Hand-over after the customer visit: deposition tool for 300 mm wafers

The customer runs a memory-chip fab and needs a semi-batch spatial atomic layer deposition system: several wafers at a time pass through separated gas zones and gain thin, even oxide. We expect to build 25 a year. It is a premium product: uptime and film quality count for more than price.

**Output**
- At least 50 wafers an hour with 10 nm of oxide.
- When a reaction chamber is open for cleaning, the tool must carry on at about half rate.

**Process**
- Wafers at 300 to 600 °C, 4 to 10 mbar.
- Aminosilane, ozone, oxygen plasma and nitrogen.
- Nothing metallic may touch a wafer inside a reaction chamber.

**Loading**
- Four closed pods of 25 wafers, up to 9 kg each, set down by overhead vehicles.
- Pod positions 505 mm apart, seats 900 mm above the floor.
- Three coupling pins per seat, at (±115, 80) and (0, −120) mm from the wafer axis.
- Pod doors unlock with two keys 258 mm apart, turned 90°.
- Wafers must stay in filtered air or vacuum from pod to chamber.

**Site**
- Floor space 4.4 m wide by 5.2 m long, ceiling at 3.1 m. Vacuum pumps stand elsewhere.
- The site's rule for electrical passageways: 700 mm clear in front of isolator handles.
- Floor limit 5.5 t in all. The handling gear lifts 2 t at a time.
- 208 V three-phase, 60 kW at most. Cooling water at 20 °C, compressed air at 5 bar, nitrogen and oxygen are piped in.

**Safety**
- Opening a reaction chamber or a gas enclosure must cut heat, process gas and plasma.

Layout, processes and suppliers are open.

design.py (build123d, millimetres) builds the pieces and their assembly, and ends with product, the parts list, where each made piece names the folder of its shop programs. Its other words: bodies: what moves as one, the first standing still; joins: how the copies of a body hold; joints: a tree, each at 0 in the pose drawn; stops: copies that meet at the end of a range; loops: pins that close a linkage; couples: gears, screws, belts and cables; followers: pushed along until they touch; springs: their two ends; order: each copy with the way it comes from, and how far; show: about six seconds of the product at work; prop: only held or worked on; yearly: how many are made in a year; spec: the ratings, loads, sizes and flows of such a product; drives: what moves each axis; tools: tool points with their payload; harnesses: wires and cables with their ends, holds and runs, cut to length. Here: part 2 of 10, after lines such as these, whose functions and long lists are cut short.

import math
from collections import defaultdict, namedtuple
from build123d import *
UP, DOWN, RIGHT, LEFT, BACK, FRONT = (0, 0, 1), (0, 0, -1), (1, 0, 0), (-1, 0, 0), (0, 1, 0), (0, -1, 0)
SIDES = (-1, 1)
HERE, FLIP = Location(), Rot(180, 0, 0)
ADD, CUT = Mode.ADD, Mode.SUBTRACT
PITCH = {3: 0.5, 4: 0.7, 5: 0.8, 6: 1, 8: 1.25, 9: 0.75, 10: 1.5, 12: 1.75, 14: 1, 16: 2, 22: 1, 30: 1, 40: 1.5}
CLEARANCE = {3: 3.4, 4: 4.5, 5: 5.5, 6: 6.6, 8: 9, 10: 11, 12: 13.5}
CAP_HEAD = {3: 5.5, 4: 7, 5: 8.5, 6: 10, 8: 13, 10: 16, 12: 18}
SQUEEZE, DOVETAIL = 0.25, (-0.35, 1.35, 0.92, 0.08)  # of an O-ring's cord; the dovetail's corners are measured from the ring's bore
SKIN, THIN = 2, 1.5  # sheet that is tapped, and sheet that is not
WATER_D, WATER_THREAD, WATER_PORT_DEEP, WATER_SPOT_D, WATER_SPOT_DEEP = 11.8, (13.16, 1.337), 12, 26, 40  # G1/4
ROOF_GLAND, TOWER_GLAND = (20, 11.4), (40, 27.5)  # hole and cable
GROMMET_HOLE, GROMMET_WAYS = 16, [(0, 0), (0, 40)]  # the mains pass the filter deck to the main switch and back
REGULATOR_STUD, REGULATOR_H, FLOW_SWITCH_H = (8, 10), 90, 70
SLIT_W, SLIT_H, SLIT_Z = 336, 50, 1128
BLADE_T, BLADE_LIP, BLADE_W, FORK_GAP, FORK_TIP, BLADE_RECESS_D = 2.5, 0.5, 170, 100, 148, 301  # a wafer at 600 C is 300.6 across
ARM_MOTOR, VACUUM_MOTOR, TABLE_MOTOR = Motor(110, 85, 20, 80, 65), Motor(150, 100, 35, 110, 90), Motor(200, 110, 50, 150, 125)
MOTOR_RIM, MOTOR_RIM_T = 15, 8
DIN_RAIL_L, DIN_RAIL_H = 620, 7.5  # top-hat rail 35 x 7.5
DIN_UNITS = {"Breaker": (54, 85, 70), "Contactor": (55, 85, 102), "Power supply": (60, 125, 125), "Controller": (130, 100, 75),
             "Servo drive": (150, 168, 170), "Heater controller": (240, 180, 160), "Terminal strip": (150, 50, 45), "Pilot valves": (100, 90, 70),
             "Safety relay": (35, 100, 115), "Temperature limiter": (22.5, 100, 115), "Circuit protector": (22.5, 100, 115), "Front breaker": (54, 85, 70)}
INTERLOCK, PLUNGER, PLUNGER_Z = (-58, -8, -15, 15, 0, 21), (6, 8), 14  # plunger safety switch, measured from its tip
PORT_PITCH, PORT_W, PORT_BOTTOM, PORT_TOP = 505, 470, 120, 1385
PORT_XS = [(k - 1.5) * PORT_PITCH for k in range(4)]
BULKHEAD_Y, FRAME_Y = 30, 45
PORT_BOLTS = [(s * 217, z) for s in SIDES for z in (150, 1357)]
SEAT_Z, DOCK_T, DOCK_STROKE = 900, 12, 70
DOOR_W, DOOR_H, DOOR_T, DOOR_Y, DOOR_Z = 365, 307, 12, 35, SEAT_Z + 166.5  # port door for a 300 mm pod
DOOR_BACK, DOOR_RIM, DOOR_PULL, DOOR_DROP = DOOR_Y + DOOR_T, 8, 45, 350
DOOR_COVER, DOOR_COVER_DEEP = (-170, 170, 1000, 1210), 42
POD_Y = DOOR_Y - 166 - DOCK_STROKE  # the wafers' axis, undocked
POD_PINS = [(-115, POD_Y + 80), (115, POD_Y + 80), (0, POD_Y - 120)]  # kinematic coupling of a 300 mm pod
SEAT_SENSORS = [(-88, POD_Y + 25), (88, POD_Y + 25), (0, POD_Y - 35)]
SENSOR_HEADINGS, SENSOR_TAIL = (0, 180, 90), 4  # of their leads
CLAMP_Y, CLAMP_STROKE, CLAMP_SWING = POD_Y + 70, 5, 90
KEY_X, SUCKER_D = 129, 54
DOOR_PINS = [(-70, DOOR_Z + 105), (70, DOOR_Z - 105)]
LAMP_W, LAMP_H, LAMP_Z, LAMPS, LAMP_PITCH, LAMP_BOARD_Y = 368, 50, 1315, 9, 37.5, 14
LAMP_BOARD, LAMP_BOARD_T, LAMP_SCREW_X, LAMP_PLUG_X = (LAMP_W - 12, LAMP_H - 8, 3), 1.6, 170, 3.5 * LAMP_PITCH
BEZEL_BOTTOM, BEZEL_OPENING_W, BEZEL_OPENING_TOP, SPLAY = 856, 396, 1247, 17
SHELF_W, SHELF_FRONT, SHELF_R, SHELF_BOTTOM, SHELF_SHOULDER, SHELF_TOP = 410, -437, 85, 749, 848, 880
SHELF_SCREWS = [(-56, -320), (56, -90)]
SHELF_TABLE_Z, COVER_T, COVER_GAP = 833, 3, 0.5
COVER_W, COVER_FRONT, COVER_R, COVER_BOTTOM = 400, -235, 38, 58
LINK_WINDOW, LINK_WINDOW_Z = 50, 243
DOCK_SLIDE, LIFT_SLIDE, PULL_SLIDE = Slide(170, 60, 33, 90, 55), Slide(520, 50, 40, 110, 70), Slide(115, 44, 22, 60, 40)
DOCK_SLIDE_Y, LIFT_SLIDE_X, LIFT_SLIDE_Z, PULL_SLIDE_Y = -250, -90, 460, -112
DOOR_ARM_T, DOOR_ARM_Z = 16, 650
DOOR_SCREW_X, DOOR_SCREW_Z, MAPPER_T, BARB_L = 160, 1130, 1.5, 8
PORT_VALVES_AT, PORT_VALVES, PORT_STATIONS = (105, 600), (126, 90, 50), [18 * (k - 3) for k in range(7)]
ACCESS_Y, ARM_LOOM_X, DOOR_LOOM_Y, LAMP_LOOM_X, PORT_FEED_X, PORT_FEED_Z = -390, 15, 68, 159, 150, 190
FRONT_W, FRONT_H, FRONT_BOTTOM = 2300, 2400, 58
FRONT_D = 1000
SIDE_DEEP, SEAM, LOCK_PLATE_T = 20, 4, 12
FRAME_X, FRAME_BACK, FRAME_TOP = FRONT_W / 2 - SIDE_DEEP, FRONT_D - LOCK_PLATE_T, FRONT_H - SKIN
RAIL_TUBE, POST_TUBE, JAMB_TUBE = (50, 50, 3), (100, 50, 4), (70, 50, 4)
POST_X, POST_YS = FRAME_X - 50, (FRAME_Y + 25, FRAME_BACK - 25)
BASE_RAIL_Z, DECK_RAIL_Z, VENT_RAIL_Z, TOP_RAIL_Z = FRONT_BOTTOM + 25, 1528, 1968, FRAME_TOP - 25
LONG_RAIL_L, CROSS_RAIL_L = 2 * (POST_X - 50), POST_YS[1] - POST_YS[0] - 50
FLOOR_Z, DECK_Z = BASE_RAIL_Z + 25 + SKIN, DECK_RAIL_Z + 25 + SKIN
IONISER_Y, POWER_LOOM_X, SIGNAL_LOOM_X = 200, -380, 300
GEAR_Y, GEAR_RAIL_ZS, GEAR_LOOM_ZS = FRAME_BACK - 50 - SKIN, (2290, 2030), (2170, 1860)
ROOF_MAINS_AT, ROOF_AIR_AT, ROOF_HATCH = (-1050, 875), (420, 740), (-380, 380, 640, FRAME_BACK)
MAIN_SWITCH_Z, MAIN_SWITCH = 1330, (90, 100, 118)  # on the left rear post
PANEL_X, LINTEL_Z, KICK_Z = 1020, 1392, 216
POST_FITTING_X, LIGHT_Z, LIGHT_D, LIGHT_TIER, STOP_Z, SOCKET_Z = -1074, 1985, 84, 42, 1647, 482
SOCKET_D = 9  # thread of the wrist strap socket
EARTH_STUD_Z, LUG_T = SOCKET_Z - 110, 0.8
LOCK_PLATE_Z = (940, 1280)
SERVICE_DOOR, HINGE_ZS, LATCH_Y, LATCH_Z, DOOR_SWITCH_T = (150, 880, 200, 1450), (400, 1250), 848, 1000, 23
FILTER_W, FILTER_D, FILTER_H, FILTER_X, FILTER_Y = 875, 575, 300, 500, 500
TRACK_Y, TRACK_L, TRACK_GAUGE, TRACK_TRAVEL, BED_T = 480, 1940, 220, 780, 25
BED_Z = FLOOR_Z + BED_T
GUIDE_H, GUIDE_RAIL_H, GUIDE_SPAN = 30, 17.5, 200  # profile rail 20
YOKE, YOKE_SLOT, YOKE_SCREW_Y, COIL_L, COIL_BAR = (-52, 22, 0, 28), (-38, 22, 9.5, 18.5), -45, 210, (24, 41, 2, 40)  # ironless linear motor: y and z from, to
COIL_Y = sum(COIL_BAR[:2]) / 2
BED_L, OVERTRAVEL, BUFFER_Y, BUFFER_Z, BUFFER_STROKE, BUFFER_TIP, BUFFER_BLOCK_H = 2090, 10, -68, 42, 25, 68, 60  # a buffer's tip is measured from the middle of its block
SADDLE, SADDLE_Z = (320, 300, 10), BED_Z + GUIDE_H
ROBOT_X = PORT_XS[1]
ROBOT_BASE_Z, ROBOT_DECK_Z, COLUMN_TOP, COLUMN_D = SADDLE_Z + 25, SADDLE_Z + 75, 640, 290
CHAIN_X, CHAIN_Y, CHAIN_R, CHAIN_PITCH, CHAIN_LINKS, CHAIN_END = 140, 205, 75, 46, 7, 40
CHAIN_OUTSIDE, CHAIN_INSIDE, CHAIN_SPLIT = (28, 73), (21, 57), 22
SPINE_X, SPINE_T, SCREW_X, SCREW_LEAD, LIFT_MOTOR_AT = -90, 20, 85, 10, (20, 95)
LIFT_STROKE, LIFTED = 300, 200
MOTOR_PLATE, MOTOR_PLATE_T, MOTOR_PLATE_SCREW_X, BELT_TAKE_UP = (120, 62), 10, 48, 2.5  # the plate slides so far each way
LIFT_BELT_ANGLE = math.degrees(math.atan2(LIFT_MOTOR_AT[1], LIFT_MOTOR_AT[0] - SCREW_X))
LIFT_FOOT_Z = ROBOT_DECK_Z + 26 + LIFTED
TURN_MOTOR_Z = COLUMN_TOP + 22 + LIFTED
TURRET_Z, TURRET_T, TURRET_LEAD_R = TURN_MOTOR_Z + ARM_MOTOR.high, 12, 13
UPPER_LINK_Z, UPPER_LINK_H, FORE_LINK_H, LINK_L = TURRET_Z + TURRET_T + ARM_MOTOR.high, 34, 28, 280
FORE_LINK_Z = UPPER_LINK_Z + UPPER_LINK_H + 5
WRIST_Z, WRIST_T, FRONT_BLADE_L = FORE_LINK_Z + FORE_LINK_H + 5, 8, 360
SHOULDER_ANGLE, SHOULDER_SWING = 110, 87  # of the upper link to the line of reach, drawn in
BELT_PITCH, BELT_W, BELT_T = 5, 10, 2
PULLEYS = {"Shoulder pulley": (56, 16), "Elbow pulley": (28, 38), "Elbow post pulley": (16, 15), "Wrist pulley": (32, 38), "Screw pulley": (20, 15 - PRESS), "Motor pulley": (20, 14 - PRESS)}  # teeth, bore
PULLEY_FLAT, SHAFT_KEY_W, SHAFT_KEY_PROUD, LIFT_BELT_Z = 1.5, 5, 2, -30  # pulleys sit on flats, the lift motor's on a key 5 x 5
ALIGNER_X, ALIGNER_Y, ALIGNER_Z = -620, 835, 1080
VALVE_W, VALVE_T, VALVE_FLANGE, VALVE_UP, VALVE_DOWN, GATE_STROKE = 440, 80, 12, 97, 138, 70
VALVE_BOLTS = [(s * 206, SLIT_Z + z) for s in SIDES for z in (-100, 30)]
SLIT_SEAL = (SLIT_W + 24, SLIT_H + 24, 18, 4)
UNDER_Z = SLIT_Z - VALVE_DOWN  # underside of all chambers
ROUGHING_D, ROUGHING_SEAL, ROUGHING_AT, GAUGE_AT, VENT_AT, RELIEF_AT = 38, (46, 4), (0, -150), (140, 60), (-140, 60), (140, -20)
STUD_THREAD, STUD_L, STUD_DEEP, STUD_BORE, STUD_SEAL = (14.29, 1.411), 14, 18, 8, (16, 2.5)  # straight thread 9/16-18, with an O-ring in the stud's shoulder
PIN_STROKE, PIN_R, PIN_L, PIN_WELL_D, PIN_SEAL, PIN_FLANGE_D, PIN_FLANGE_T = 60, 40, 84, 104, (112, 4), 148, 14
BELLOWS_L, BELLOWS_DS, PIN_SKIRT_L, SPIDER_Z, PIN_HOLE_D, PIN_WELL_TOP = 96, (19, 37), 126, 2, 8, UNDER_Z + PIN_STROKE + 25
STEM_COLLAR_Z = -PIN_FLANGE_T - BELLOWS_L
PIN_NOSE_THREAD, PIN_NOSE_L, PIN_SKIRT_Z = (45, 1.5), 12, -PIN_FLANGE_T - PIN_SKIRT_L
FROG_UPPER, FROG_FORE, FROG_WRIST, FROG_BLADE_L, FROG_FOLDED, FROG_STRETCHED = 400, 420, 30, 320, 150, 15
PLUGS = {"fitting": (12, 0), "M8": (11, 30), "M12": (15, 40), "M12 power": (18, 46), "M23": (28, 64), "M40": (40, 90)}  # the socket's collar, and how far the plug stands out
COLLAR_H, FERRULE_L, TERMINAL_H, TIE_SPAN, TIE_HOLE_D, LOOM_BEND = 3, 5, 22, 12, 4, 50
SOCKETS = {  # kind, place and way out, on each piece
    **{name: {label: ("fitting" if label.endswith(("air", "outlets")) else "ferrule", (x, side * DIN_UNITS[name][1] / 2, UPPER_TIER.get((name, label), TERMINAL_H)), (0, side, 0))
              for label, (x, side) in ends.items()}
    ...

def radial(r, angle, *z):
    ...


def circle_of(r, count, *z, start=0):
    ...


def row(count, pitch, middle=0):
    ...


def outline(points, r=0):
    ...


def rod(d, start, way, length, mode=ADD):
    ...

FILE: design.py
def fold_section(t, depth, lip):
    """A flange with inside radius t, from the edge of the flat face, and its return lip."""
    r, k = 2 * t, math.sqrt(0.5)
    with BuildSketch() as sketch:
        with BuildLine():
            ThreePointArc((t, -r), (t * k, t * k - r), (0, -t))
            Line((0, -t), (0, 0))
            ThreePointArc((0, 0), (r * k, r * k - r), (r, -r))
            if lip:
                Line((r, -r), (r, r - depth))
                ThreePointArc((r, r - depth), (r * k, r - depth - r * k), (0, -depth))
                Polyline((0, -depth), (r - lip, -depth), (r - lip, t - depth), (0, t - depth))
                ThreePointArc((0, t - depth), (t * k, r - depth - t * k), (t, r - depth))
                Line((t, r - depth), (t, -r))
            else:
                Polyline((r, -r), (r, -depth), (t, -depth), (t, -r))
        make_face()
    return sketch.sketch


def window(x0, x1, y0, y1):
    return Wire.make_polygon([(x0, y0), (x1, y0), (x1, y1), (x0, y1)])


def slots(w, h, xs, ys):
    return [window(x - w / 2, x + w / 2, y - h / 2, y + h / 2) for x in xs for y in ys]


def panel(rect, t, depth=0, sides="lrbt", lips="", lip=30, cuts=()):
    """Folded sheet with its outer face on z = 0. Flanges (left, right, bottom, top) run to -depth; those in lips turn in again."""
    sides = sides if depth else ""
    x0, x1, y0, y1 = (edge + way * 2 * t * (side in sides) for edge, way, side in zip(rect, (1, -1, 1, -1), "lrbt"))
    folds = {"l": ((x0, y0), LEFT, BACK, y1 - y0), "r": ((x1, y1), RIGHT, FRONT, y1 - y0), "b": ((x1, y0), FRONT, LEFT, x1 - x0), "t": ((x0, y1), BACK, RIGHT, x1 - x0)}
    for side in sides:
        corner, out, along, length = folds[side]
        extrude(Plane(corner, x_dir=out, z_dir=along) * fold_section(t, depth, lip * (side in lips)), length, dir=along)
    extrude(Face(window(x0, x1, y0, y1), list(cuts)), t, dir=DOWN)


def hexagon(flats):
    return outline(circle_of(flats / math.sqrt(3), 6))


def fixing_holes(piece):
    """The clearance holes, counterbores and tapped holes of all the screws and glands that the layout puts into this piece."""
    add([Solid.make_cylinder(hole.d / 2, hole.depth + 0.1, Plane(hole.at, z_dir=hole.along).offset(-0.1)) for hole in HOLES[piece].values()], mode=CUT)


def drill_points(d, places, z, way):
    """The cones that a twist drill leaves at the floors of blind holes."""
    add([Solid.make_cone(d / 2, 0, 0.3 * d, Plane((*at, z), z_dir=way)) for at in places], mode=CUT)


def sockets(piece):
    """The collars of a bought unit's sockets and push-in fittings."""
    for kind, at, out in SOCKETS[piece].values():
        if family(kind) in PLUGS:
            rod(PLUGS[family(kind)][0], at, out, COLLAR_H)


def own_screws(piece):
    """The cap screws that are sold with a bought unit, in their holes."""
    for seat, out, d, length, grip in OWN_SCREWS[piece].values():
        rod(d, seat, -out, length)
        rod(CAP_HEAD[d], seat, out, d)
        extrude(Plane(seat + out * d, z_dir=out) * hexagon(0.8 * d), 0.55 * d, dir=-out, mode=CUT)


def own_threads(piece):
    return [{"male": True, "d": d, "pitch": PITCH[d], "from": listed(seat - out * grip), "to": listed(seat - out * length)} for seat, out, d, length, grip in OWN_SCREWS[piece].values()]


def family(kind):
    """A plug's kind without its number of pins."""
    return kind.rpartition(" ")[0] or kind


def tapped_holes(piece):
    return [{"male": False, "d": hole.d, "pitch": PITCH[hole.d], "from": hole.at, "to": listed(Vector(hole.at) + Vector(hole.along) * hole.depth)}
            for hole in HOLES[piece].values() if hole.tapped]


def thread(male, d, pitch, z0, z1, at=((0, 0),)):
    return [{"male": male, "d": d, "pitch": pitch, "from": [x, y, z0], "to": [x, y, z1]} for x, y in at]


def thread_along(size, at, way, depth):
    return {"male": False, "d": size[0], "pitch": size[1], "from": listed(at), "to": listed(Vector(at) + Vector(way) * depth)}


def water_legs(start, end, corner=None):
    """Mouth, way and length of the two drillings of a passage; they meet half way, or at a corner."""
    meeting = Vector(corner) if corner else (Vector(start) + Vector(end)) / 2
    return [(mouth, (meeting - Vector(mouth)).normalized(), (meeting - Vector(mouth)).length + WATER_D * (2 if corner else 1)) for mouth in (start, end)]


def water_way(*points):
    """A gun-drilled passage with a spot face and a G1/4 port at each end."""
    for mouth, inward, length in water_legs(*points):
        rod(WATER_D, mouth, inward, length, CUT)
        rod(WATER_THREAD[0], mouth, inward, WATER_PORT_DEEP, CUT)
        rod(WATER_SPOT_D, mouth, -inward, WATER_SPOT_DEEP, CUT)


def water_threads(ways):
    return [thread_along(WATER_THREAD, mouth, inward, WATER_PORT_DEEP) for points in ways for mouth, inward, length in water_legs(*points)]


# ---- Layout: where each copy sits, what holds it and when it is fitted

Drilling = namedtuple("Drilling", "at along d depth tapped")
OwnScrew = namedtuple("OwnScrew", "seat out d length grip")
PLACES, HOLES, OWN_SCREWS, BODY_OF = defaultdict(list), defaultdict(dict), defaultdict(dict), {}
JOINS, JOINTS, DRIVES, COUPLES, LOOPS, SPRINGS, TOOLS, GROUPS, HARNESSES, STOPS, FOLLOWERS = [], [], [], [], [], [], [], [], [], [], []


def listed(vector):
    return [round(v, 5) + 0.0 for v in vector]


def facing(angle, distance):
    """An upright wall that looks toward angle: x to the right as seen from outside, y up, z outward."""
    return Rot(0, 0, angle + 90) * Pos(0, -distance, 0) * Rot(90, 0, 0)


def aimed(at, z_way, x_way):
    return Plane(at, x_dir=x_way, z_dir=z_way).location


def lying(at, angle):
    """For a tube that runs level from at toward angle, with its x to the left and its y up."""
    return aimed(at, radial(1, angle, 0), radial(1, angle + 90, 0))


def point_in(place, point):
    return (place * Pos(*point)).position


def way_in(place, way):
    return point_in(place, way) - place.position


def piece_of(copy):
    return copy.rpartition("-")[0]


def place_of(copy):
    return PLACES[piece_of(copy)][int(copy.rpartition("-")[2]) - 1]


def copies(piece, shape):
    return [place * shape for place in PLACES[piece]]


class Subassembly:
    """A sub-assembly: its frame of coordinates and its steps."""

    def __init__(self, name, frame=HERE, steps=None):
        self.name, self.frame, self.steps = name, frame, [] if steps is None else steps

    def on(self, place):
        """The same sub-assembly, measured from another place."""
        return Subassembly(self.name, self.frame * place, self.steps)

    def point(self, point):
        return listed(point_in(self.frame, point))

    def way(self, way):
        return listed(way_in(self.frame, way))

    def step(self, names, way, travel):
        """way: the side that it comes from, or a list of straight moves from its place outward."""
        route = {"path": [self.way(move) for move in way]} if isinstance(way, list) else {"from": self.way(way), "travel": travel}
        self.steps.append({"put": names, **(route if self.steps else {})})

    def place(self, piece, at=HERE, body="frame", **joins):
        PLACES[piece].append(self.frame * at)
        copy = f"{piece}-{len(PLACES[piece])}"
        BODY_OF[copy] = body
        JOINS.extend([copy, other, how] for how, others in joins.items() for other in ([others] if isinstance(others, str) else others))
        return copy

    def put(self, piece, at=HERE, way=UP, travel=60, body="frame", **joins):
        copy = self.place(piece, at, body, **joins)
        self.step([copy], way, travel)
        return copy

    def put_all(self, piece, places, way=UP, travel=60, body="frame", **joins):
        names = [self.place(piece, at, body, **joins) for at in places]
        self.step(names, way, travel)
        return names

    def wrap(self, piece, line):
        """A self-adhesive tape that is wound round a line."""
        self.steps.append({"put": [self.place(piece, glue=line)], "in_place": "wound"})

    def put_unit(self, *parts, way=UP, travel=60):
        """The parts (piece, place, body) of one bought unit."""
        names = [self.place(*part) for part in parts]
        self.step(names, way, travel)
        return names

    def fit(self, unit, way=UP, travel=100):
        GROUPS.append({"group": unit.name, "steps": unit.steps})
        self.step(["@" + unit.name], way, travel)

    def hole(self, copy, at, along, d, depth, tapped=False):
        own = place_of(copy).inverse() * self.frame
        hole = Drilling(listed(point_in(own, at)), listed(way_in(own, along)), d, depth, tapped)
        HOLES[piece_of(copy)].setdefault((*(round(v, 2) for v in hole.at), d), hole)

    def screws(self, size, grip, seats, way, through, into, head="Cap screw", sunk=0, clear=1, then=()):
        """Screws (d, length) whose heads bear at seats and look toward way; they cross grip mm and enter the thread of into."""
        d, length = size
        out = Vector(way)
        for seat in map(Vector, seats):
            for k, copy in enumerate([through] if isinstance(through, str) else through):
                self.hole(copy, seat + out * 0.5, -out, CLEARANCE[d], grip + 1)
                if sunk and not k:
                    self.hole(copy, seat + out * sunk, -out, CAP_HEAD[d] + 1, sunk)
            self.hole(into, seat - out * grip, -out, d, max(length - grip, 3) + 3 * PITCH[d], tapped=True)
        travel = length + sunk + clear
        return self.put_all(f"{head} M{d}x{length}", [Plane(seat, z_dir=way).location for seat in seats], [tuple(out * travel), *then] if then else way, travel, BODY_OF[into])

    def own_screws(self, size, grip, seats, way, unit, into, sunk=0):
        """The same, for the screws that are sold with a bought unit."""
        (d, length), own = size, place_of(unit).inverse() * self.frame
        for seat in map(Vector, seats):
            screw = OwnScrew(point_in(own, seat), way_in(own, way), d, length, grip)
            OWN_SCREWS[piece_of(unit)].setdefault(tuple(round(v, 2) for v in screw.seat), screw)
            if sunk:
                self.hole(unit, seat + Vector(way) * sunk, -Vector(way), CAP_HEAD[d] + 1, sunk)
            self.hole(into, seat - Vector(way) * grip, -Vector(way), d, max(length - grip, 3) + 3 * PITCH[d], tapped=True)

    def buttons(self, size, grip, seats, way, through, into, **more):
        return self.screws(size, grip, seats, way, through, into, "Button screw", **more)

    def through_tube(self, size, section, middle, way, tube, into):
        """A screw whose head passes the near wall of a square tube and bears on the far one."""
        wide, high, wall = section
        self.hole(tube, Vector(middle) + Vector(way) * (wide / 2), -Vector(way), CAP_HEAD[size[0]] + 1, wall + 1)
        return self.screws(size, wall, [Vector(middle) - Vector(way) * (wide / 2 - wall)], way, tube, into, clear=wide - wall + 1)

    def o_ring(self, ring, face, **joins):
        """An O-ring in its groove; z of face points out of the grooved piece."""
        inside, cord = ring
        return self.on(face).put(f"O ring {inside}x{cord}", Pos(0, 0, (SQUEEZE - 0.5) * cord), UP, 10, **joins)

    def sealed(self, piece, at, ring, face=HERE, travel=60, body="frame"):
        """A bought unit that screws into a port, with an O-ring in its shoulder; z of face points into the port."""
        plug = Subassembly(f"{piece.lower()} {len(PLACES[piece]) + 1}", self.frame * at)
        plug.put(piece, body=body)
        plug.o_ring(ring, face, body=body)
        self.on(at * face).fit(plug, DOWN, travel)

    def bearing(self, size, at, inner_body, outer_body, way=UP, travel=30):
        return self.put_unit((f"Bearing {size} inner", at, inner_body), (f"Bearing {size} outer", at, outer_body), way=way, travel=travel)

    def direct_drive(self, name, motor, z, seat, body, travel=60, heading=0):
        parts = self.put_unit((f"{name} stator", Pos(0, 0, z), BODY_OF[seat]), (f"{name} rotor", Pos(0, 0, z) * Rot(0, 0, heading), body), travel=travel)
        self.screws((5, 16), MOTOR_RIM_T, circle_of((motor.d + MOTOR_RIM) / 2, 3, z + MOTOR_RIM_T, start=30), UP, parts[0], seat)
        return parts

    def feet(self, spots, members):
        for at, member in zip(spots, members):
            self.put("Levelling foot", Pos(*at), DOWN, 20, weld=member)

    def switchgear(self, wall, names, slim=None):
        """A rail on the origin, screwed to wall, and the units that clip onto it from left to right; a slim one fits at its left end."""
        rail = self.put("DIN rail")
        self.own_screws((4, 8), 1, [(x, 0, 1) for x in row(3, DIN_RAIL_L / 2 - 70)], UP, rail, wall)
        x = 25 - DIN_RAIL_L / 2
        for name in names:
            self.put(name, Pos(x + DIN_UNITS[name][0] / 2, 0, DIN_RAIL_H), snap=rail)
            x += DIN_UNITS[name][0] + 10
        if slim:
            self.put(slim, Pos(12 - DIN_RAIL_L / 2, 0, DIN_RAIL_H), snap=rail)

    def interlock(self, at, wall, lift=40):
        """A safety switch on wall; x of at points to the cover that presses its plunger."""
        seat, high = self.on(at), INTERLOCK[-1]
        switch = seat.put("Interlock switch", way=[(0, 0, lift), (100, 0, 0)], body=BODY_OF[wall])
        seat.own_screws((3, 25), high, [(INTERLOCK[0] + 10, s * 10, high) for s in SIDES], UP, switch, wall)

    def joint(self, name, kind, on, at, axis, span=None, **more):
        """A joint, which moves the body of the same name."""
        JOINTS.append({"name": name, "type": kind, "on": on, "moves": name, "at": self.point(at), "axis": self.way(axis), **({"range": list(span)} if span else {}), **more})


def drive(joint, by, rated, peak, speed, brake=False, **more):
    DRIVES.append({"joint": joint, "by": list(by), "rated": rated, "peak": peak, "speed": speed, "brake": brake, **more})


def join(a, b, how):
    JOINS.append([a, b, how])


def fit_slide(unit, name, slide, offset, seat, body):
    """A guided air slide along x on the origin, with its table offset from the middle."""
    parts = unit.put_unit((f"{name} body", HERE, BODY_OF[seat]), (f"{name} table", Pos(offset, 0, 0), body), travel=30)
    unit.own_screws((5, 16), 7, [(s * (slide.length / 2 - 12), s * (slide.wide / 2 + 6), 7) for s in SIDES], UP, parts[0], seat)
    return parts


def lay_out_port(n, x):
    port = Subassembly(f"port {n}", Pos(x, 0, 0))
    dock, clamp, lift, pull = (f"port {n} {axis}" for axis in ("dock", "clamp", "door lift", "door pull"))
    bulkhead = port.put("Bulkhead")
    for x, z in PORT_BOLTS[::2]:
        port.hole(bulkhead, (x, BULKHEAD_Y, 330), BACK, 6, 11, tapped=True)  # for the trolley's handles

    # Door drive, in front of the bulkhead; its arm reaches through the slot
    lifter = fit_slide(port.on(aimed((LIFT_SLIDE_X, BULKHEAD_Y, LIFT_SLIDE_Z), FRONT, UP)), "Door lift cylinder", LIFT_SLIDE, DOOR_ARM_Z - LIFT_SLIDE_Z, bulkhead, lift)
    carriage = port.put("Door carriage", way=FRONT, body=lift)
    port.screws((5, 20), 12, [(LIFT_SLIDE_X + s * 16, BULKHEAD_Y - LIFT_SLIDE.high - 12, DOOR_ARM_Z + s * 25) for s in SIDES], FRONT, carriage, lifter[1])
    puller = fit_slide(port.on(aimed((-DOOR_ARM_T / 2 - PULL_SLIDE.high, PULL_SLIDE_Y, DOOR_ARM_Z), RIGHT, BACK)), "Door pull cylinder", PULL_SLIDE, -DOOR_PULL / 2, carriage, pull)
    arm = port.put("Door arm", way=BACK, travel=240, body=pull)
    port.screws((5, 25), DOOR_ARM_T, [(DOOR_ARM_T / 2, PULL_SLIDE_Y - DOOR_PULL / 2 + s * 20, DOOR_ARM_Z + s * 15) for s in SIDES], RIGHT, arm, puller[1])
    port.joint(lift, "slide", "frame", (LIFT_SLIDE_X, 0, DOOR_ARM_Z), DOWN, (0, DOOR_DROP), after={pull: DOOR_PULL})
    port.joint(pull, "slide", lift, (0, PULL_SLIDE_Y, DOOR_ARM_Z), BACK, (0, DOOR_PULL))
    drive(lift, lifter, 245, 295, 150, brake=True)
    drive(pull, puller, 100, 120, 60)
    island = port.on(facing(-90, -BULKHEAD_Y) * Pos(*PORT_VALVES_AT))
    valves = island.put("Port valve terminal")
    island.own_screws((4, 12), 4, [(s * (PORT_VALVES[0] / 2 + 6), 0, 4) for s in SIDES], UP, valves, bulkhead)

    # Shelf and dock
    bracket = port.put("Shelf bracket", way=FRONT, travel=250)
    port.screws((6, 30), FRAME_Y - BULKHEAD_Y, [(s * (COVER_W / 2 - COVER_T - 7), FRAME_Y, z) for s in SIDES for z in (300, 790)], BACK, bulkhead, bracket)
    docker = fit_slide(port.on(aimed((0, DOCK_SLIDE_Y, SHELF_TABLE_Z), UP, BACK)), "Dock cylinder", DOCK_SLIDE, -DOCK_STROKE / 2, bracket, dock)
    lower = port.put("Lower cover", way=FRONT, travel=300)
    for s in SIDES:
        port.buttons((4, 12), COVER_T, [(s * COVER_W / 2, 5, z) for z in (275, 675)], (s, 0, 0), lower, bracket)
    port.put("Link window", facing(-90, -COVER_FRONT) * Pos(0, LINK_WINDOW_Z), FRONT, glue=lower)
    shelf = port.put("Shelf cover", travel=150)
    port.buttons((4, 12), COVER_T, [(*at, SHELF_TOP) for at in SHELF_SCREWS], UP, shelf, bracket)
    port.put("Access switch", Pos(0, ACCESS_Y, SHELF_TOP), glue=shelf)
    stage = Subassembly(f"dock {n}", port.frame)
    plate = stage.put("Dock plate", body=dock)
    stage.put_all("Kinematic pin", [Pos(*at, SEAT_Z) for at in POD_PINS], body=dock, press=plate)
    stage.put_all("Seat sensor", [Pos(*at, SEAT_Z) * Rot(0, 0, heading) for at, heading in zip(SEAT_SENSORS, SENSOR_HEADINGS)], body=dock)
    under = stage.on(Pos(0, CLAMP_Y, SEAT_Z - DOCK_T))
    clamper = under.put_unit(("Clamp cylinder body", HERE, dock), ("Clamp cylinder rod", HERE, clamp), way=DOWN)
    under.put("Pod clamp", Pos(0, 0, DOCK_T) * Rot(0, 0, CLAMP_SWING), body=clamp)
    port.fit(stage)
    port.screws((5, 16), 6.5, [(s * 20, DOCK_SLIDE_Y - DOCK_STROKE / 2 + s * 20, SEAT_Z - 5.5) for s in SIDES], UP, plate, docker[1], sunk=5.5)
    port.joint(dock, "slide", "frame", (0, DOCK_SLIDE_Y, SHELF_TOP), BACK, (0, DOCK_STROKE))
    port.joint(clamp, "screw", dock, (0, CLAMP_Y, SEAT_Z), DOWN, (0, CLAMP_SWING), pitch=CLAMP_STROKE * 360 / CLAMP_SWING)
    drive(dock, docker, 100, 120, 70)
    drive(clamp, clamper, 0.24, 0.29, 360)  # the piston's 75 N and 90 N, on its helical cam
    TOOLS.append({"on": plate, "at": port.point((0, POD_Y, SEAT_Z)), "payload_kg": 9})

    # Door
    door = port.put("Port door", way=FRONT, body=pull)
    port.screws((6, 50), 42, [(0, DOOR_BACK + 42, z) for z in (938, 978)], BACK, arm, door)
    port.put("Door rim", way=FRONT, body=pull, glue=door)
    face = port.on(facing(-90, -DOOR_Y))
    face.put_all("Door pin", [Pos(*at) for at in DOOR_PINS], body=pull, press=door)
    face.put_all("Suction cup", [Pos(*at) for at in DOOR_PINS], body=pull, glue=door)
    for side, hand in zip(SIDES, ("left", "right")):
        key, spot = f"port {n} {hand} key", face.on(Pos(side * KEY_X, DOOR_Z, -DOOR_T))
        turner = spot.put_unit(("Key actuator body", HERE, pull), ("Key actuator shaft", HERE, key), way=DOWN)
        spot.put("Latch key", Pos(0, 0, DOOR_T), body=key, press=turner[1])
        spot.joint(key, "hinge", pull, (0, 0, 0), DOWN, (0, 90))
        drive(key, turner, 0.6, 0.7, 180)
    back = port.on(facing(90, DOOR_BACK + DOOR_COVER_DEEP))
    cover = back.put("Door cover", body=pull)
    mapper = back.put("Mapping sensor", body=pull)
    back.screws((4, 50), DOOR_COVER_DEEP + MAPPER_T, [(s * DOOR_SCREW_X, DOOR_SCREW_Z, MAPPER_T) for s in SIDES], UP, [mapper, cover], door)

    # Bezel with the status lamps
    head = Subassembly(f"bezel {n}", port.frame)
    bezel = head.put("Port bezel")
    board = head.put("Lamp board", facing(-90, -LAMP_BOARD_Y - LAMP_BOARD_T) * Pos(0, LAMP_Z), BACK)
    head.screws((3, 8), LAMP_BOARD_T, [(s * LAMP_SCREW_X, LAMP_BOARD_Y + LAMP_BOARD_T, LAMP_Z) for s in SIDES], BACK, board, bezel)
    head.put("Lamp strip", facing(-90, 0) * Pos(0, LAMP_Z), FRONT, glue=bezel)
    port.fit(head, FRONT, 480)
    port.screws((4, 35), BULKHEAD_Y - 4, [(s * 150, 4, BEZEL_OPENING_TOP + 10) for s in SIDES], FRONT, bezel, bulkhead, sunk=4)
    return port, bulkhead


def weld_front_frame(unit):
    """Gives the long rails by height and the front uprights by x."""
    corners = [(s * POST_X, y) for y in POST_YS for s in SIDES]
    rails, cross = {}, {}
    posts = [unit.put("Corner post", Pos(x, y, FRONT_BOTTOM)) for x, y in corners[:1]]
    for k, y in enumerate(POST_YS):
        if k:
            for z in (BASE_RAIL_Z, DECK_RAIL_Z, TOP_RAIL_Z):
                for s, post in zip(SIDES, posts):
                    cross[s, z] = unit.put("Cross rail", lying((s * (FRAME_X - 25), POST_YS[0] + 25, z), 90), BACK, weld=post)
            bearers = unit.put_all("Cross rail", [lying((s * 400, POST_YS[0] + 25, BASE_RAIL_Z), 90) for s in SIDES], BACK, weld=rails[0, BASE_RAIL_Z])
            deck = unit.put("Filter deck", Pos(0, 0, DECK_Z), BACK, FRONT_D, weld=[rails[0, DECK_RAIL_Z], *(cross[s, DECK_RAIL_Z] for s in SIDES)])
            posts.append(unit.put("Corner post", Pos(-POST_X, y, FRONT_BOTTOM), BACK, weld=[c for (s, z), c in cross.items() if s < 0]))
        for z in (BASE_RAIL_Z, DECK_RAIL_Z, VENT_RAIL_Z, TOP_RAIL_Z):
            rails[k, z] = unit.put("Long rail", lying((-LONG_RAIL_L / 2, y, z), 0), BACK, weld=[posts[-1], *(bearers if k and z == BASE_RAIL_Z else [])])
        posts.append(unit.put("Corner post", Pos(POST_X, y, FRONT_BOTTOM), RIGHT, weld=[r for (j, z), r in rails.items() if j == k] + [c for (s, z), c in cross.items() if s > 0]))
    ends = [rails[0, BASE_RAIL_Z], rails[0, DECK_RAIL_Z]]
    uprights = {x: unit.put("Mullion", Pos(x, POST_YS[0], BASE_RAIL_Z + 25), FRONT, weld=ends) for x in row(3, PORT_PITCH)}
    uprights |= {x: unit.put("End mullion", Pos(x, POST_YS[0], BASE_RAIL_Z + 25), FRONT, weld=ends) for x in row(2, 4 * PORT_PITCH - 40)}
    floor = unit.put("Floor grille", Pos(0, 0, FLOOR_Z), RIGHT, FRONT_W, weld=[cross[s, BASE_RAIL_Z] for s in SIDES])
    join(deck, rails[1, DECK_RAIL_Z], "weld")
    unit.feet(corners, posts)
    return posts, rails, cross, bearers, uprights, floor, deck


def clad_front(unit, posts, rails):
    """The front panels are screwed on from inside, through the frame into their lips."""
    wall, inside = unit.on(facing(-90, 0)), -FRAME_Y - 50
    wall.buttons((4, 8), LUG_T, [(POST_FITTING_X, EARTH_STUD_Z, LUG_T - FRAME_Y)], UP, [], posts[0])  # earths the wrist strap socket
    for name, rows in (("Top panel", [(TOP_RAIL_Z, 12), (VENT_RAIL_Z, 15)]), ("Vent panel", [(VENT_RAIL_Z, -15), (DECK_RAIL_Z, 15)]), ("Lintel panel", [(DECK_RAIL_Z, -15)])):
        sheet = wall.put(name)
        for z, off in rows:
            wall.screws((4, 60), 50, [(s * 800, z + off, inside) for s in SIDES], DOWN, rails[0, z], sheet)
    for s, post, hand in zip(SIDES, posts, ("Left", "Right")):
        covers = []
        for level, zs in (("upper", (1760, 2280)), ("lower", (320, 1420))):
            bench = Subassembly(f"{hand} {level} post cover".lower(), wall.frame) if s < 0 else wall
            cover = bench.put(f"{hand} {level} post cover")
            if s < 0 and level == "upper":
                tiers = [(f"Signal light {colour}", Pos(POST_FITTING_X, LIGHT_Z + 38 + k * LIGHT_TIER), "frame") for k, colour in enumerate(("clear", "green", "red"))]
                light = bench.put_unit(("Signal light body", Pos(POST_FITTING_X, LIGHT_Z), "frame"), *tiers)
                bench.screws((4, 12), SKIN, [(POST_FITTING_X, LIGHT_Z + z, -SKIN) for z in (20, 176)], DOWN, cover, light[0])
                bench.put("Stop guard", Pos(POST_FITTING_X, STOP_Z))
                bench.put("Stop button", Pos(POST_FITTING_X, STOP_Z, 3))
                bench.put("Stop button nut", Pos(POST_FITTING_X, STOP_Z, -SKIN), DOWN)
            elif s < 0:
                bench.put("Wrist strap socket", Pos(POST_FITTING_X, SOCKET_Z))
                bench.hole(cover, (POST_FITTING_X, SOCKET_Z, 0), DOWN, SOCKET_D, 3 * SKIN, tapped=True)
            if s < 0:
                wall.fit(bench)
            wall.screws((4, 60), 50, [(s * (FRAME_X - 15), z, inside) for z in zs], DOWN, post, cover)
        kick = wall.put("Kick plate", Pos(s * (PANEL_X + FRAME_X) / 2, 0))
        wall.screws((8, 12), SKIN, [(x, 85, SKIN - FRAME_Y) for x in row(3, 32, s * (PANEL_X + FRAME_X) / 2)], UP, kick, post, sunk=FRAME_Y - SKIN)


def clad_sides(unit, cross, roof):
    y0, y1, z0, z1 = SERVICE_DOOR
    for s, name in zip(SIDES, ("Left side panel", "Right side panel")):
        upper = unit.on(facing(90 - s * 90, FRONT_W / 2)).put("Upper side panel", Pos(min(0, s * FRONT_D), 0))
        side = Subassembly("service side", facing(0, FRONT_W / 2)) if s > 0 else unit.on(facing(180, FRONT_W / 2))
        sheet = side.put(name)
        if s > 0:
            side.put_all("Hinge pin half", [Pos(y0, z) for z in HINGE_ZS], weld=sheet)
            switch = side.put("Door switch", Pos(y1 - 100, z1 + 22, -SKIN), DOWN)
            side.screws((4, 25), DOOR_SWITCH_T, [(y1 - 100 + k * 32, z1 + 22, -SKIN - DOOR_SWITCH_T) for k in SIDES], DOWN, switch, sheet)
            leaf = Subassembly("service door leaf", side.frame)
            door = leaf.put("Service door", body="service door")
            leaf.put_all("Hinge socket half", [Pos(y0, z) for z in HINGE_ZS], body="service door", weld=door)
            leaf.hole(door, (LATCH_Y, LATCH_Z, 3), DOWN, 22, 7, tapped=True)
            lock = leaf.put_unit(("Door latch housing", Pos(LATCH_Y, LATCH_Z), "service door"), ("Door latch knob", Pos(LATCH_Y, LATCH_Z), "door latch"))
            side.fit(leaf, [(0, 24, 0), (0, 0, 80)])
            cam = side.put("Door latch cam", Pos(LATCH_Y, LATCH_Z), DOWN, body="door latch")
            side.screws((4, 12), 3, [(LATCH_Y, LATCH_Z, -25)], DOWN, cam, lock[1])
            side.joint("service door", "hinge", "frame", (y0, HINGE_ZS[0], 8), BACK, (-180, 0), holds_by="hand", lifts_off=True, after={"door latch": 90})
            side.joint("door latch", "hinge", "service door", (LATCH_Y, LATCH_Z, 0), UP, (0, 90), holds_by=lock)
            unit.fit(side, RIGHT)
        for k, z, grip, sheets in ((-1, BASE_RAIL_Z, SKIN, [sheet]), (-1, DECK_RAIL_Z, 2 * SKIN, [sheet, upper]), (1, TOP_RAIL_Z, SKIN + THIN, [upper, roof])):
            unit.buttons((4, 8), grip, [(s * (FRAME_X - 25), y, z + k * (25 + grip)) for y in row(2, 600, FRONT_D / 2)], (0, 0, k), sheets, cross[s, z],
                         then=[(-s * 350, 0, -220), (0, -FRONT_D, 0)] * (z == DECK_RAIL_Z))


def lay_out_front_end(unit):
    posts, rails, cross, bearers, uprights, floor, deck = weld_front_frame(unit)
    lay_out_track(unit, floor, bearers)
    entry = unit.on(Pos(*ROOF_MAINS_AT, DECK_Z))
    for at in GROMMET_WAYS:
        entry.hole(deck, (*at, 0), DOWN, GROMMET_HOLE, 2 * SKIN)
    entry.put("Deck grommet", snap=deck)
    for s in SIDES:
        unit.put("Fan filter unit", Pos(s * FILTER_X, FILTER_Y, DECK_Z), travel=900, rests=deck)
    bar = unit.put("Ioniser bar", Pos(0, IONISER_Y, DECK_Z - SKIN), DOWN)
    unit.own_screws((4, 12), 4, [(s * 840, IONISER_Y, DECK_Z - SKIN - 4) for s in SIDES], DOWN, bar, deck)

    # Switchgear above the filters
    gear = unit.on(facing(-90, -GEAR_Y))
    plate = gear.put("Control plate")
    for z, xs in ((VENT_RAIL_Z, [0]), (TOP_RAIL_Z, row(2, 600))):
        gear.buttons((4, 8), SKIN, [(x, z, 0) for x in xs], UP, plate, rails[1, z])
    gear.on(Pos(0, GEAR_RAIL_ZS[0])).switchgear(plate, ["Front breaker", "Contactor", "Power supply", "Terminal strip", "Controller"], "Circuit protector")
    gear.on(Pos(0, GEAR_RAIL_ZS[1])).switchgear(plate, ["Servo drive"] * 3 + ["Pilot valves"])

    # The main switch stands on the left rear post, and its handle looks through the side panel
    wide, high, deep = MAIN_SWITCH
    face = POST_YS[1] - POST_TUBE[1] / 2
    switch = unit.put("Main switch", facing(180, FRONT_W / 2 - SKIN) * Pos(wide / 2 - face, MAIN_SWITCH_Z), FRONT)
    unit.own_screws((5, 12), 4, [(-POST_X, face - 4, MAIN_SWITCH_Z + s * (high / 2 + 8)) for s in SIDES], FRONT, switch, posts[2])

    # Rear wall and roof
    rear = unit.on(facing(90, FRAME_BACK))
    lock_plate = rear.put("Lock plate")
    for s, post in zip(SIDES, posts[2:]):
        rear.screws((8, 25), LOCK_PLATE_T, [(-s * POST_X, z, LOCK_PLATE_T) for z in row(2, 260, sum(LOCK_PLATE_Z) / 2)], UP, lock_plate, post)
    lay_out_aligner(unit, lock_plate)
    for name, zs in (("Lower rear panel", (160, 880)), ("Upper rear panel", (1340, 2320))):
        sheet = rear.put(name, Pos(0, 0, THIN))
        for s, post in zip(SIDES, posts[2:]):
            rear.buttons((4, 8), THIN, [(-s * POST_X, z, THIN) for z in zs], UP, sheet, post)
    clad_front(unit, posts, rails)
    roof, entry = unit.put("Roof", Pos(0, 0, FRAME_TOP + THIN)), (*ROOF_MAINS_AT, FRAME_TOP + THIN)
    unit.hole(roof, entry, DOWN, ROOF_GLAND[0], 2 * THIN)
    unit.put("Roof gland", Pos(*entry), snap=roof)
    hatch = unit.put("Roof hatch", Pos(0, 0, FRAME_TOP + 2 * THIN))
    unit.buttons((4, 8), 2 * THIN, [(x, POST_YS[1], FRAME_TOP + 2 * THIN) for x in row(2, 700)], UP, [hatch, roof], rails[1, TOP_RAIL_Z])
    clad_sides(unit, cross, roof)

    for n, x in enumerate(PORT_XS, 1):
        port, bulkhead = lay_out_port(n, x)
        unit.fit(port, FRONT, 150)
        for s in SIDES:
            upright = uprights[min(uprights, key=lambda at: abs(at - x - s * PORT_W / 2))]
            unit.screws((8, 25), FRAME_Y - BULKHEAD_Y, [(x + dx, BULKHEAD_Y, z) for dx, z in PORT_BOLTS if dx * s > 0], FRONT, bulkhead, upright)
    return lock_plate


def pulley_r(name):
    return round(PULLEYS[name][0] * BELT_PITCH / math.tau - 0.5, 1)


def lay_out_column():
    """The robot's base with its lift; x of the unit runs along the track."""
    column = Subassembly("front robot", Pos(ROBOT_X, TRACK_Y, 0))
    base = column.put("Robot base", body="track")
    spine = column.put("Robot spine", body="track")
    column.screws((8, 30), 15, [(SPINE_X - 10, s * 32, ROBOT_DECK_Z - 15) for s in SIDES], DOWN, base, spine, sunk=35)
    screw_at = column.on(Pos(SCREW_X, 0, 0))
    bearing = screw_at.bearing("6002", Pos(0, 0, ROBOT_DECK_Z - 9), "lift screw", "track")
    join(bearing[1], base, "press")
    slider = Subassembly("lift slider", column.frame)
    carriage = slider.put("Lift carriage", body="robot lift")
    face, middle = SPINE_X + GUIDE_H, LIFT_FOOT_Z + 26
    guide = slider.put_unit(("Lift rail", aimed((SPINE_X, 0, ROBOT_DECK_Z + 200), RIGHT, UP), "track"), ("Guide block", aimed((SPINE_X, 0, middle), RIGHT, UP), "robot lift"), way=LEFT)
    slider.screws((5, 16), 11, [(face + 11, s * 16, middle + 25) for s in SIDES], RIGHT, carriage, guide[1])
    tube = slider.put("Lift tube", body="robot lift")
    slider.screws((6, 30), 18, circle_of(33, 3, LIFT_FOOT_Z + 2), DOWN, carriage, tube, sunk=2)
    screw = slider.put_unit(("Ball screw", Pos(SCREW_X, 0, ROBOT_DECK_Z), "lift screw"), ("Ball nut", Pos(SCREW_X, 0, LIFT_FOOT_Z), "robot lift"), way=DOWN, travel=200)
    slider.screws((5, 20), 10, [(SCREW_X, s * 19, LIFT_FOOT_Z - 10) for s in SIDES], DOWN, screw[1], carriage)
    column.fit(slider, UP, 450)
    join(screw[0], bearing[0], "press")
    column.screws((5, 20), 9, [(SPINE_X + 9, 0, z) for z in row(4, 120, ROBOT_DECK_Z + 200) if abs(z - middle) > 60], RIGHT, guide[0], spine, sunk=8.5)
    motor_at = column.on(Pos(*LIFT_MOTOR_AT, ROBOT_DECK_Z))
    plate = motor_at.put("Lift motor plate", body="track")
    motor_at.screws((5, 20), MOTOR_PLATE_T, [(s * MOTOR_PLATE_SCREW_X, 0, 0) for s in SIDES], UP, [], base)
    motor = motor_at.put_unit(("Lift motor case", HERE, "track"), ("Lift motor shaft", HERE, "lift motor"))
    motor_at.own_screws((5, 16), 7.5, circle_of(35, 2, 7.5, start=45), UP, motor[0], plate)
    belt_z = ROBOT_DECK_Z + LIFT_BELT_Z
    driven = screw_at.put("Screw pulley", Pos(0, 0, belt_z), DOWN, body="lift screw", press=screw[0])
    driver = column.put("Motor pulley", Pos(*LIFT_MOTOR_AT, belt_z), DOWN, body="lift motor", press=motor[1])
    belt = screw_at.place("Lift belt", Pos(0, 0, belt_z) * Rot(0, 0, LIFT_BELT_ANGLE), "track")
    column.steps.append({"put": [belt], "in_place": "threaded"})  # over the flanges, with the motor slid in
    column.joint("robot lift", "slide", "track", (SPINE_X, 0, middle), UP, (-LIFTED, LIFT_STROKE - LIFTED))
    screw_at.joint("lift screw", "hinge", "track", (0, 0, ROBOT_DECK_Z), UP)
    motor_at.joint("lift motor", "hinge", "track", (0, 0, 0), UP)
    COUPLES.append({"follows": "lift screw", "drive": "robot lift", "ratio": -360 / SCREW_LEAD, "between": screw, "unit": True})
    COUPLES.append({"follows": "lift motor", "drive": "lift screw", "between": [driver, driven], "belt": belt})
    drive("robot lift", motor, 700, 2100, 300, brake=True)
    return column, base, spine, tube

def lay_out_arm(robot, tube):
    """Turn motor, turret and two links; belts of 2:1 and 1:2 keep the blade on its line, along x of the unit."""
    turner = robot.direct_drive("Arm motor", ARM_MOTOR, TURN_MOTOR_Z, tube, "robot turn")
    turret = robot.put("Turret", Pos(0, 0, TURRET_Z), body="robot turn")
    robot.screws((5, 16), 6, circle_of(ARM_MOTOR.circle / 2, 3, TURRET_Z + 6), UP, turret, turner[1], sunk=6)
    reacher = robot.direct_drive("Arm motor", ARM_MOTOR, TURRET_Z + TURRET_T, turret, "robot reach", 140)
    link = robot.on(Pos(0, 0, UPPER_LINK_Z) * Rot(0, 0, SHOULDER_ANGLE))
    fore = link.on(Pos(LINK_L, 0, FORE_LINK_Z - UPPER_LINK_Z) * Rot(0, 0, -2 * SHOULDER_ANGLE))
    hand = fore.on(Pos(LINK_L, 0, WRIST_Z - FORE_LINK_Z) * Rot(0, 0, SHOULDER_ANGLE))
    carrier, fixed, parent = reacher[1], turret, "robot turn"
    stages = ((link, "Upper link", UPPER_LINK_H, "robot reach", "robot elbow", "Shoulder pulley", "Elbow"), (fore, "Fore link", FORE_LINK_H, "robot elbow", "robot wrist", "Elbow post pulley", "Wrist"))
    for unit, name, high, body, child, sun_name, end in stages:
        arm = unit.put(name, body=body)
        if unit is link:
            unit.screws((5, 16), 5, circle_of(ARM_MOTOR.circle / 2, 3, 5, start=-SHOULDER_ANGLE), UP, arm, carrier, sunk=6)
        else:
            unit.screws((3, 8), 3, circle_of(13, 3, 3), UP, arm, carrier, sunk=4, clear=25)
        tip, floor = unit.on(Pos(LINK_L, 0, 0)), high - 23
        post = tip.put(f"{end} post", Pos(0, 0, floor), body=body, press=arm)
        bearing = tip.bearing("3002", Pos(0, 0, floor + 2), body, child, travel=60)
        join(bearing[0], post, "press")
        back, onward = (Rot(0, 0, k * SHOULDER_ANGLE) for k in ((-1, -2) if unit is link else (2, 1)))
        carrier = tip.put("Link hub", Pos(0, 0, floor + 2) * onward, body=child, press=bearing[1])
        sun = unit.put(sun_name, Pos(0, 0, floor + 4) * back, body=parent, press=fixed)
        planet = tip.put(f"{end} pulley", Pos(0, 0, floor + 4) * onward, body=child, press=carrier)
        belt = unit.place(f"{end} belt", Pos(0, 0, floor + 4), body)
        unit.steps.append({"put": [belt], "in_place": "threaded"})
        lid = unit.put(f"{name} cover", Pos(0, 0, high), body=body)
        unit.buttons((4, 8), THIN, [(x, 0, high + THIN) for x in row(2, 90, LINK_L / 2)], UP, lid, arm)
        tip.joint(child, "hinge", body, (0, 0, floor), UP, (0, 2 * SHOULDER_SWING) if unit is link else (-SHOULDER_SWING, 0))
        COUPLES.append({"follows": child, "drive": body, "ratio": 2 if unit is link else -0.5, "between": [planet, sun], "belt": belt, "planet": True})
        fixed, parent = post, body
    wrist = hand.put("Wrist", body="robot wrist")
    hand.screws((3, 8), 3, circle_of(13, 3, 3), UP, wrist, carrier, sunk=5)
    blade = hand.put("Front blade", Pos(0, 0, WRIST_T), body="robot wrist")
    hand.buttons((4, 8), BLADE_T, [(80, s * 22, WRIST_T + BLADE_T) for s in SIDES], UP, blade, wrist)
    hand.put("Wafer", Pos(FRONT_BLADE_L, 0, WRIST_T + BLADE_T), body="robot wrist", rests=blade)
    robot.joint("robot turn", "hinge", "robot lift", (0, 0, TURRET_Z), UP, (-80, 260))
    robot.joint("robot reach", "hinge", "robot turn", (0, 0, UPPER_LINK_Z), DOWN, (0, SHOULDER_SWING))
    drive("robot turn", turner, 3, 9, 180)
    drive("robot reach", reacher, 3, 9, 120)
    TOOLS.append({"on": blade, "at": hand.point((FRONT_BLADE_L, 0, WRIST_T + BLADE_T)), "payload_kg": 0.13})


def lay_out_track(unit, floor, bearers):
    track = unit.on(Pos(0, TRACK_Y, BED_Z))
    bed = track.put("Track bed")
    for s, bearer in zip(SIDES, bearers):
        track.screws((6, 25), BED_T - 9 + SKIN, [(s * 400, k * 68, -9) for k in SIDES], UP, [bed, floor], bearer, sunk=9)
    blocks = []
    for s in SIDES:
        y = s * TRACK_GAUGE / 2
        rail, *pair = track.put_unit(("Track rail", Pos(0, y), "frame"), *[("Guide block", Pos(x, y), "track") for x in row(2, GUIDE_SPAN, ROBOT_X)])
        track.own_screws((5, 20), 9, [(x, y, 9) for x in row(7, 300)], UP, rail, bed, sunk=8.5)
        blocks += pair
    motor = track.put_unit(("Linear motor track", HERE, "frame"), ("Linear motor coil", Pos(ROBOT_X, 0), "track"))
    track.own_screws((5, 20), 12, [(x, YOKE_SCREW_Y, 12) for x in row(6, 360)], UP, motor[0], bed, sunk=YOKE[3] - 12)
    for s in SIDES:
        end = track.on(Pos(s * (TRACK_TRAVEL + SADDLE[0] / 2 + OVERTRAVEL + BUFFER_TIP), BUFFER_Y) * Rot(0, 0, 90 + s * 90))
        end.own_screws((8, 75), BUFFER_BLOCK_H, [(0, k * 19, BUFFER_BLOCK_H) for k in SIDES], UP, end.put("Track buffer"), bed)
    saddle = track.put("Saddle", Pos(ROBOT_X, 0, GUIDE_H), body="track")
    for guide in blocks:
        unit.on(place_of(guide)).screws((5, 16), 11, [(25, s * 16, GUIDE_H + 11) for s in SIDES], UP, saddle, guide, sunk=14)
    track.screws((5, 16), 8, [(ROBOT_X + s * 80, COIL_Y, 48) for s in SIDES], UP, saddle, motor[1], sunk=7)
    chain = track.put("Drag chain", Pos(CHAIN_X, CHAIN_Y, -BED_T))
    bar = (CHAIN_OUTSIDE[0] - CHAIN_INSIDE[0]) / 2
    track.buttons((4, 8), bar, [(CHAIN_X - CHAIN_END / 2, CHAIN_Y + s * 22, bar - BED_T) for s in SIDES], UP, chain, floor)
    edge = unit.on(Pos(ROBOT_X, TRACK_Y) * facing(-90, -SADDLE[1] / 2))
    angle = edge.put("Chain bracket", way=[(-70, 0, -1), (0, 0, -60)], body="track")
    edge.buttons((4, 12), 3, [(x, (SADDLE_Z + ROBOT_BASE_Z) / 2, -3) for x in (CHAIN_X - 50, CHAIN_X - 2)], DOWN, angle, saddle)
    track.joint("track", "slide", "frame", (ROBOT_X, 0, GUIDE_H), RIGHT, (-TRACK_TRAVEL - ROBOT_X, TRACK_TRAVEL - ROBOT_X))
    drive("track", motor, 210, 450, 1000)
    column, base, spine, tube = lay_out_column()
    unit.fit(column)
    robot = unit.on(column.frame)
    robot.screws((8, 25), 12, circle_of(122, 3, ROBOT_BASE_Z + 12, start=25), UP, base, saddle, sunk=38)
    robot.put("Column cover", travel=700, body="track")
    cap = robot.put("Column cap", travel=300, body="track")
    robot.screws((5, 16), 5, [(SPINE_X - 10, s * 32, COLUMN_TOP + 5) for s in SIDES], UP, cap, spine)
    head = robot.put("Lift head", body="robot lift")
    robot.screws((6, 20), 8, circle_of(33, 3, TURN_MOTOR_Z - 7), UP, head, tube, sunk=7)
    lay_out_arm(robot.on(Rot(0, 0, -90)), head)


def lay_out_aligner(unit, lock_plate):
    aligner = Subassembly("notch aligner", Pos(ALIGNER_X, ALIGNER_Y, ALIGNER_Z))
    bracket = aligner.put("Aligner bracket")
    motor = aligner.put_unit(("Aligner motor case", HERE, "frame"), ("Aligner motor shaft", HERE, "aligner"), way=DOWN)
    aligner.screws((4, 12), 5, circle_of(23, 2, -5, start=45), DOWN, motor[0], bracket)
    aligner.put("Aligner chuck", body="aligner", press=motor[1])
    sensor = aligner.put("Edge sensor", Pos(-150, 0, 15))
    aligner.screws((4, 25), 15, [(-150 + x, 0, 0) for x in (-25, 5)], DOWN, bracket, sensor)
    aligner.joint("aligner", "hinge", "frame", (0, 0, 0), UP)
    drive("aligner", motor, 0.32, 0.95, 360)
    unit.fit(aligner, FRONT, 20)
    unit.screws((6, 30), LOCK_PLATE_T, [(ALIGNER_X + x, FRONT_D, ALIGNER_Z + 7.5) for x in (-160, 0)], BACK, lock_plate, bracket)


def frog_wrist(angle):
    """How far out the wrist stands when each upper arm makes this angle with the line of reach."""
    x, y = radial(FROG_UPPER, angle)
    return x + math.sqrt(FROG_FORE ** 2 - (y - FROG_WRIST) ** 2)


def fit_slit_valve(wall, name, chamber):
    """A slit valve on the wall of a chamber, with a seal in each flange."""
    seat = Subassembly(f"{name} valve", wall.frame * Pos(0, SLIT_Z))
    valve = seat.put_unit(("Slit valve body", HERE, "frame"), ("Slit valve gate", HERE, name))
    sunk = (0.5 - SQUEEZE) * SLIT_SEAL[3]
    seat.put("Slit seal", Pos(0, 0, sunk), DOWN, 10)
    seat.put("Slit seal", Pos(0, 0, VALVE_T - sunk), UP, 10)
    wall.fit(seat, UP, 40)
    wall.screws((8, 25), VALVE_FLANGE, [(*at, VALVE_FLANGE) for at in VALVE_BOLTS], UP, valve[0], chamber, "Hex bolt")
    seat.joint(name, "slide", "frame", (0, 0, VALVE_T / 2), FRONT, (0, GATE_STROKE))
    drive(name, valve, 900, 1100, 70, brake=True)
    return valve[0]


def bolt_far_flange(unit, valve, chamber, sideways=False):
    wall = Subassembly(unit.name, place_of(valve) * Pos(0, -SLIT_Z), unit.steps)
    for s in SIDES:
        seats = [(x, z, VALVE_T - VALVE_FLANGE) for x, z in VALVE_BOLTS if s * x > 0]
        wall.screws((8, 25), VALVE_FLANGE, seats, DOWN, valve, chamber, "Hex bolt", then=[(s * 45, 0, 0), (0, 0, 10), (0, 250, 0), (0, 0, 200)] * sideways)


def fit_pin_lift(unit, name, chamber):
    """Three pins on a bellows-sealed stem, under the origin of unit. The bellows is welded at both ends: first to the stem's lip, in the open, and then
    to the flange's from above."""
    lift = Subassembly(f"{name} unit", unit.frame * Pos(0, 0, UNDER_Z))
    flange = lift.put("Pin lift flange")
    core = Subassembly(f"{name} stem", lift.frame)
    stem = core.put("Pin lift stem", body=name)
    bellows = core.put("Pin lift bellows", Pos(0, 0, STEM_COLLAR_Z), travel=130)
    lift.fit(core, DOWN, 160)
    join(bellows, flange, "weld")
    cylinder = lift.put_unit(("Pin cylinder body", Pos(0, 0, PIN_SKIRT_Z), "frame"), ("Pin cylinder rod", Pos(0, 0, PIN_SKIRT_Z), name), way=DOWN)
    spider = lift.put("Pin spider", Pos(0, 0, SPIDER_Z), body=name, weld=stem)
    lift.put_all("Lift pin", [Pos(*at) for at in circle_of(PIN_R, 3, SPIDER_Z + 2)], body=name, glue=spider)
    lift.o_ring(PIN_SEAL, HERE)
    unit.fit(lift, DOWN, 110)
    unit.screws((6, 25), PIN_FLANGE_T, circle_of(PIN_FLANGE_D / 2 - 7, 3, UNDER_Z - PIN_FLANGE_T), DOWN, flange, chamber)
    lift.joint(name, "slide", "frame", (0, 0, PIN_SKIRT_Z), UP, (0, PIN_STROKE))
    SPRINGS.append({"copy": bellows, "from": ["frame", lift.point((0, 0, -PIN_FLANGE_T))], "to": [name, lift.point((0, 0, STEM_COLLAR_Z))]})
    drive(name, cylinder, 400, 480, 40, brake=True)


def fit_pumping(unit, chamber, heading):
    """Roughing valve, gauge, relief valve and vent valve under a chamber's floor; heading turns the valve's outlet to the open side, for the pump line."""
    under = unit.on(Pos(0, 0, UNDER_Z))
    seat = under.on(Pos(*ROUGHING_AT) * Rot(0, 0, heading))
    seat.o_ring(ROUGHING_SEAL, FLIP)
    valve = seat.put("Roughing valve", way=DOWN)
    seat.screws((6, 20), 10, [(s * 42, 0, -10) for s in SIDES], DOWN, valve, chamber)
    under.sealed("Wide range gauge", Pos(*GAUGE_AT), STUD_SEAL)
    under.sealed("Relief valve", Pos(*RELIEF_AT), STUD_SEAL)
    under.sealed("Purge valve", Pos(*VENT_AT) * FLIP, STUD_SEAL, FLIP)


def fit_regulator(unit, at, seat, way=DOWN):
    d, length = REGULATOR_STUD
    unit.hole(seat, at, UP, d, length + 3 * PITCH[d], tapped=True)
    unit.put("Nitrogen regulator", Pos(*at), way)
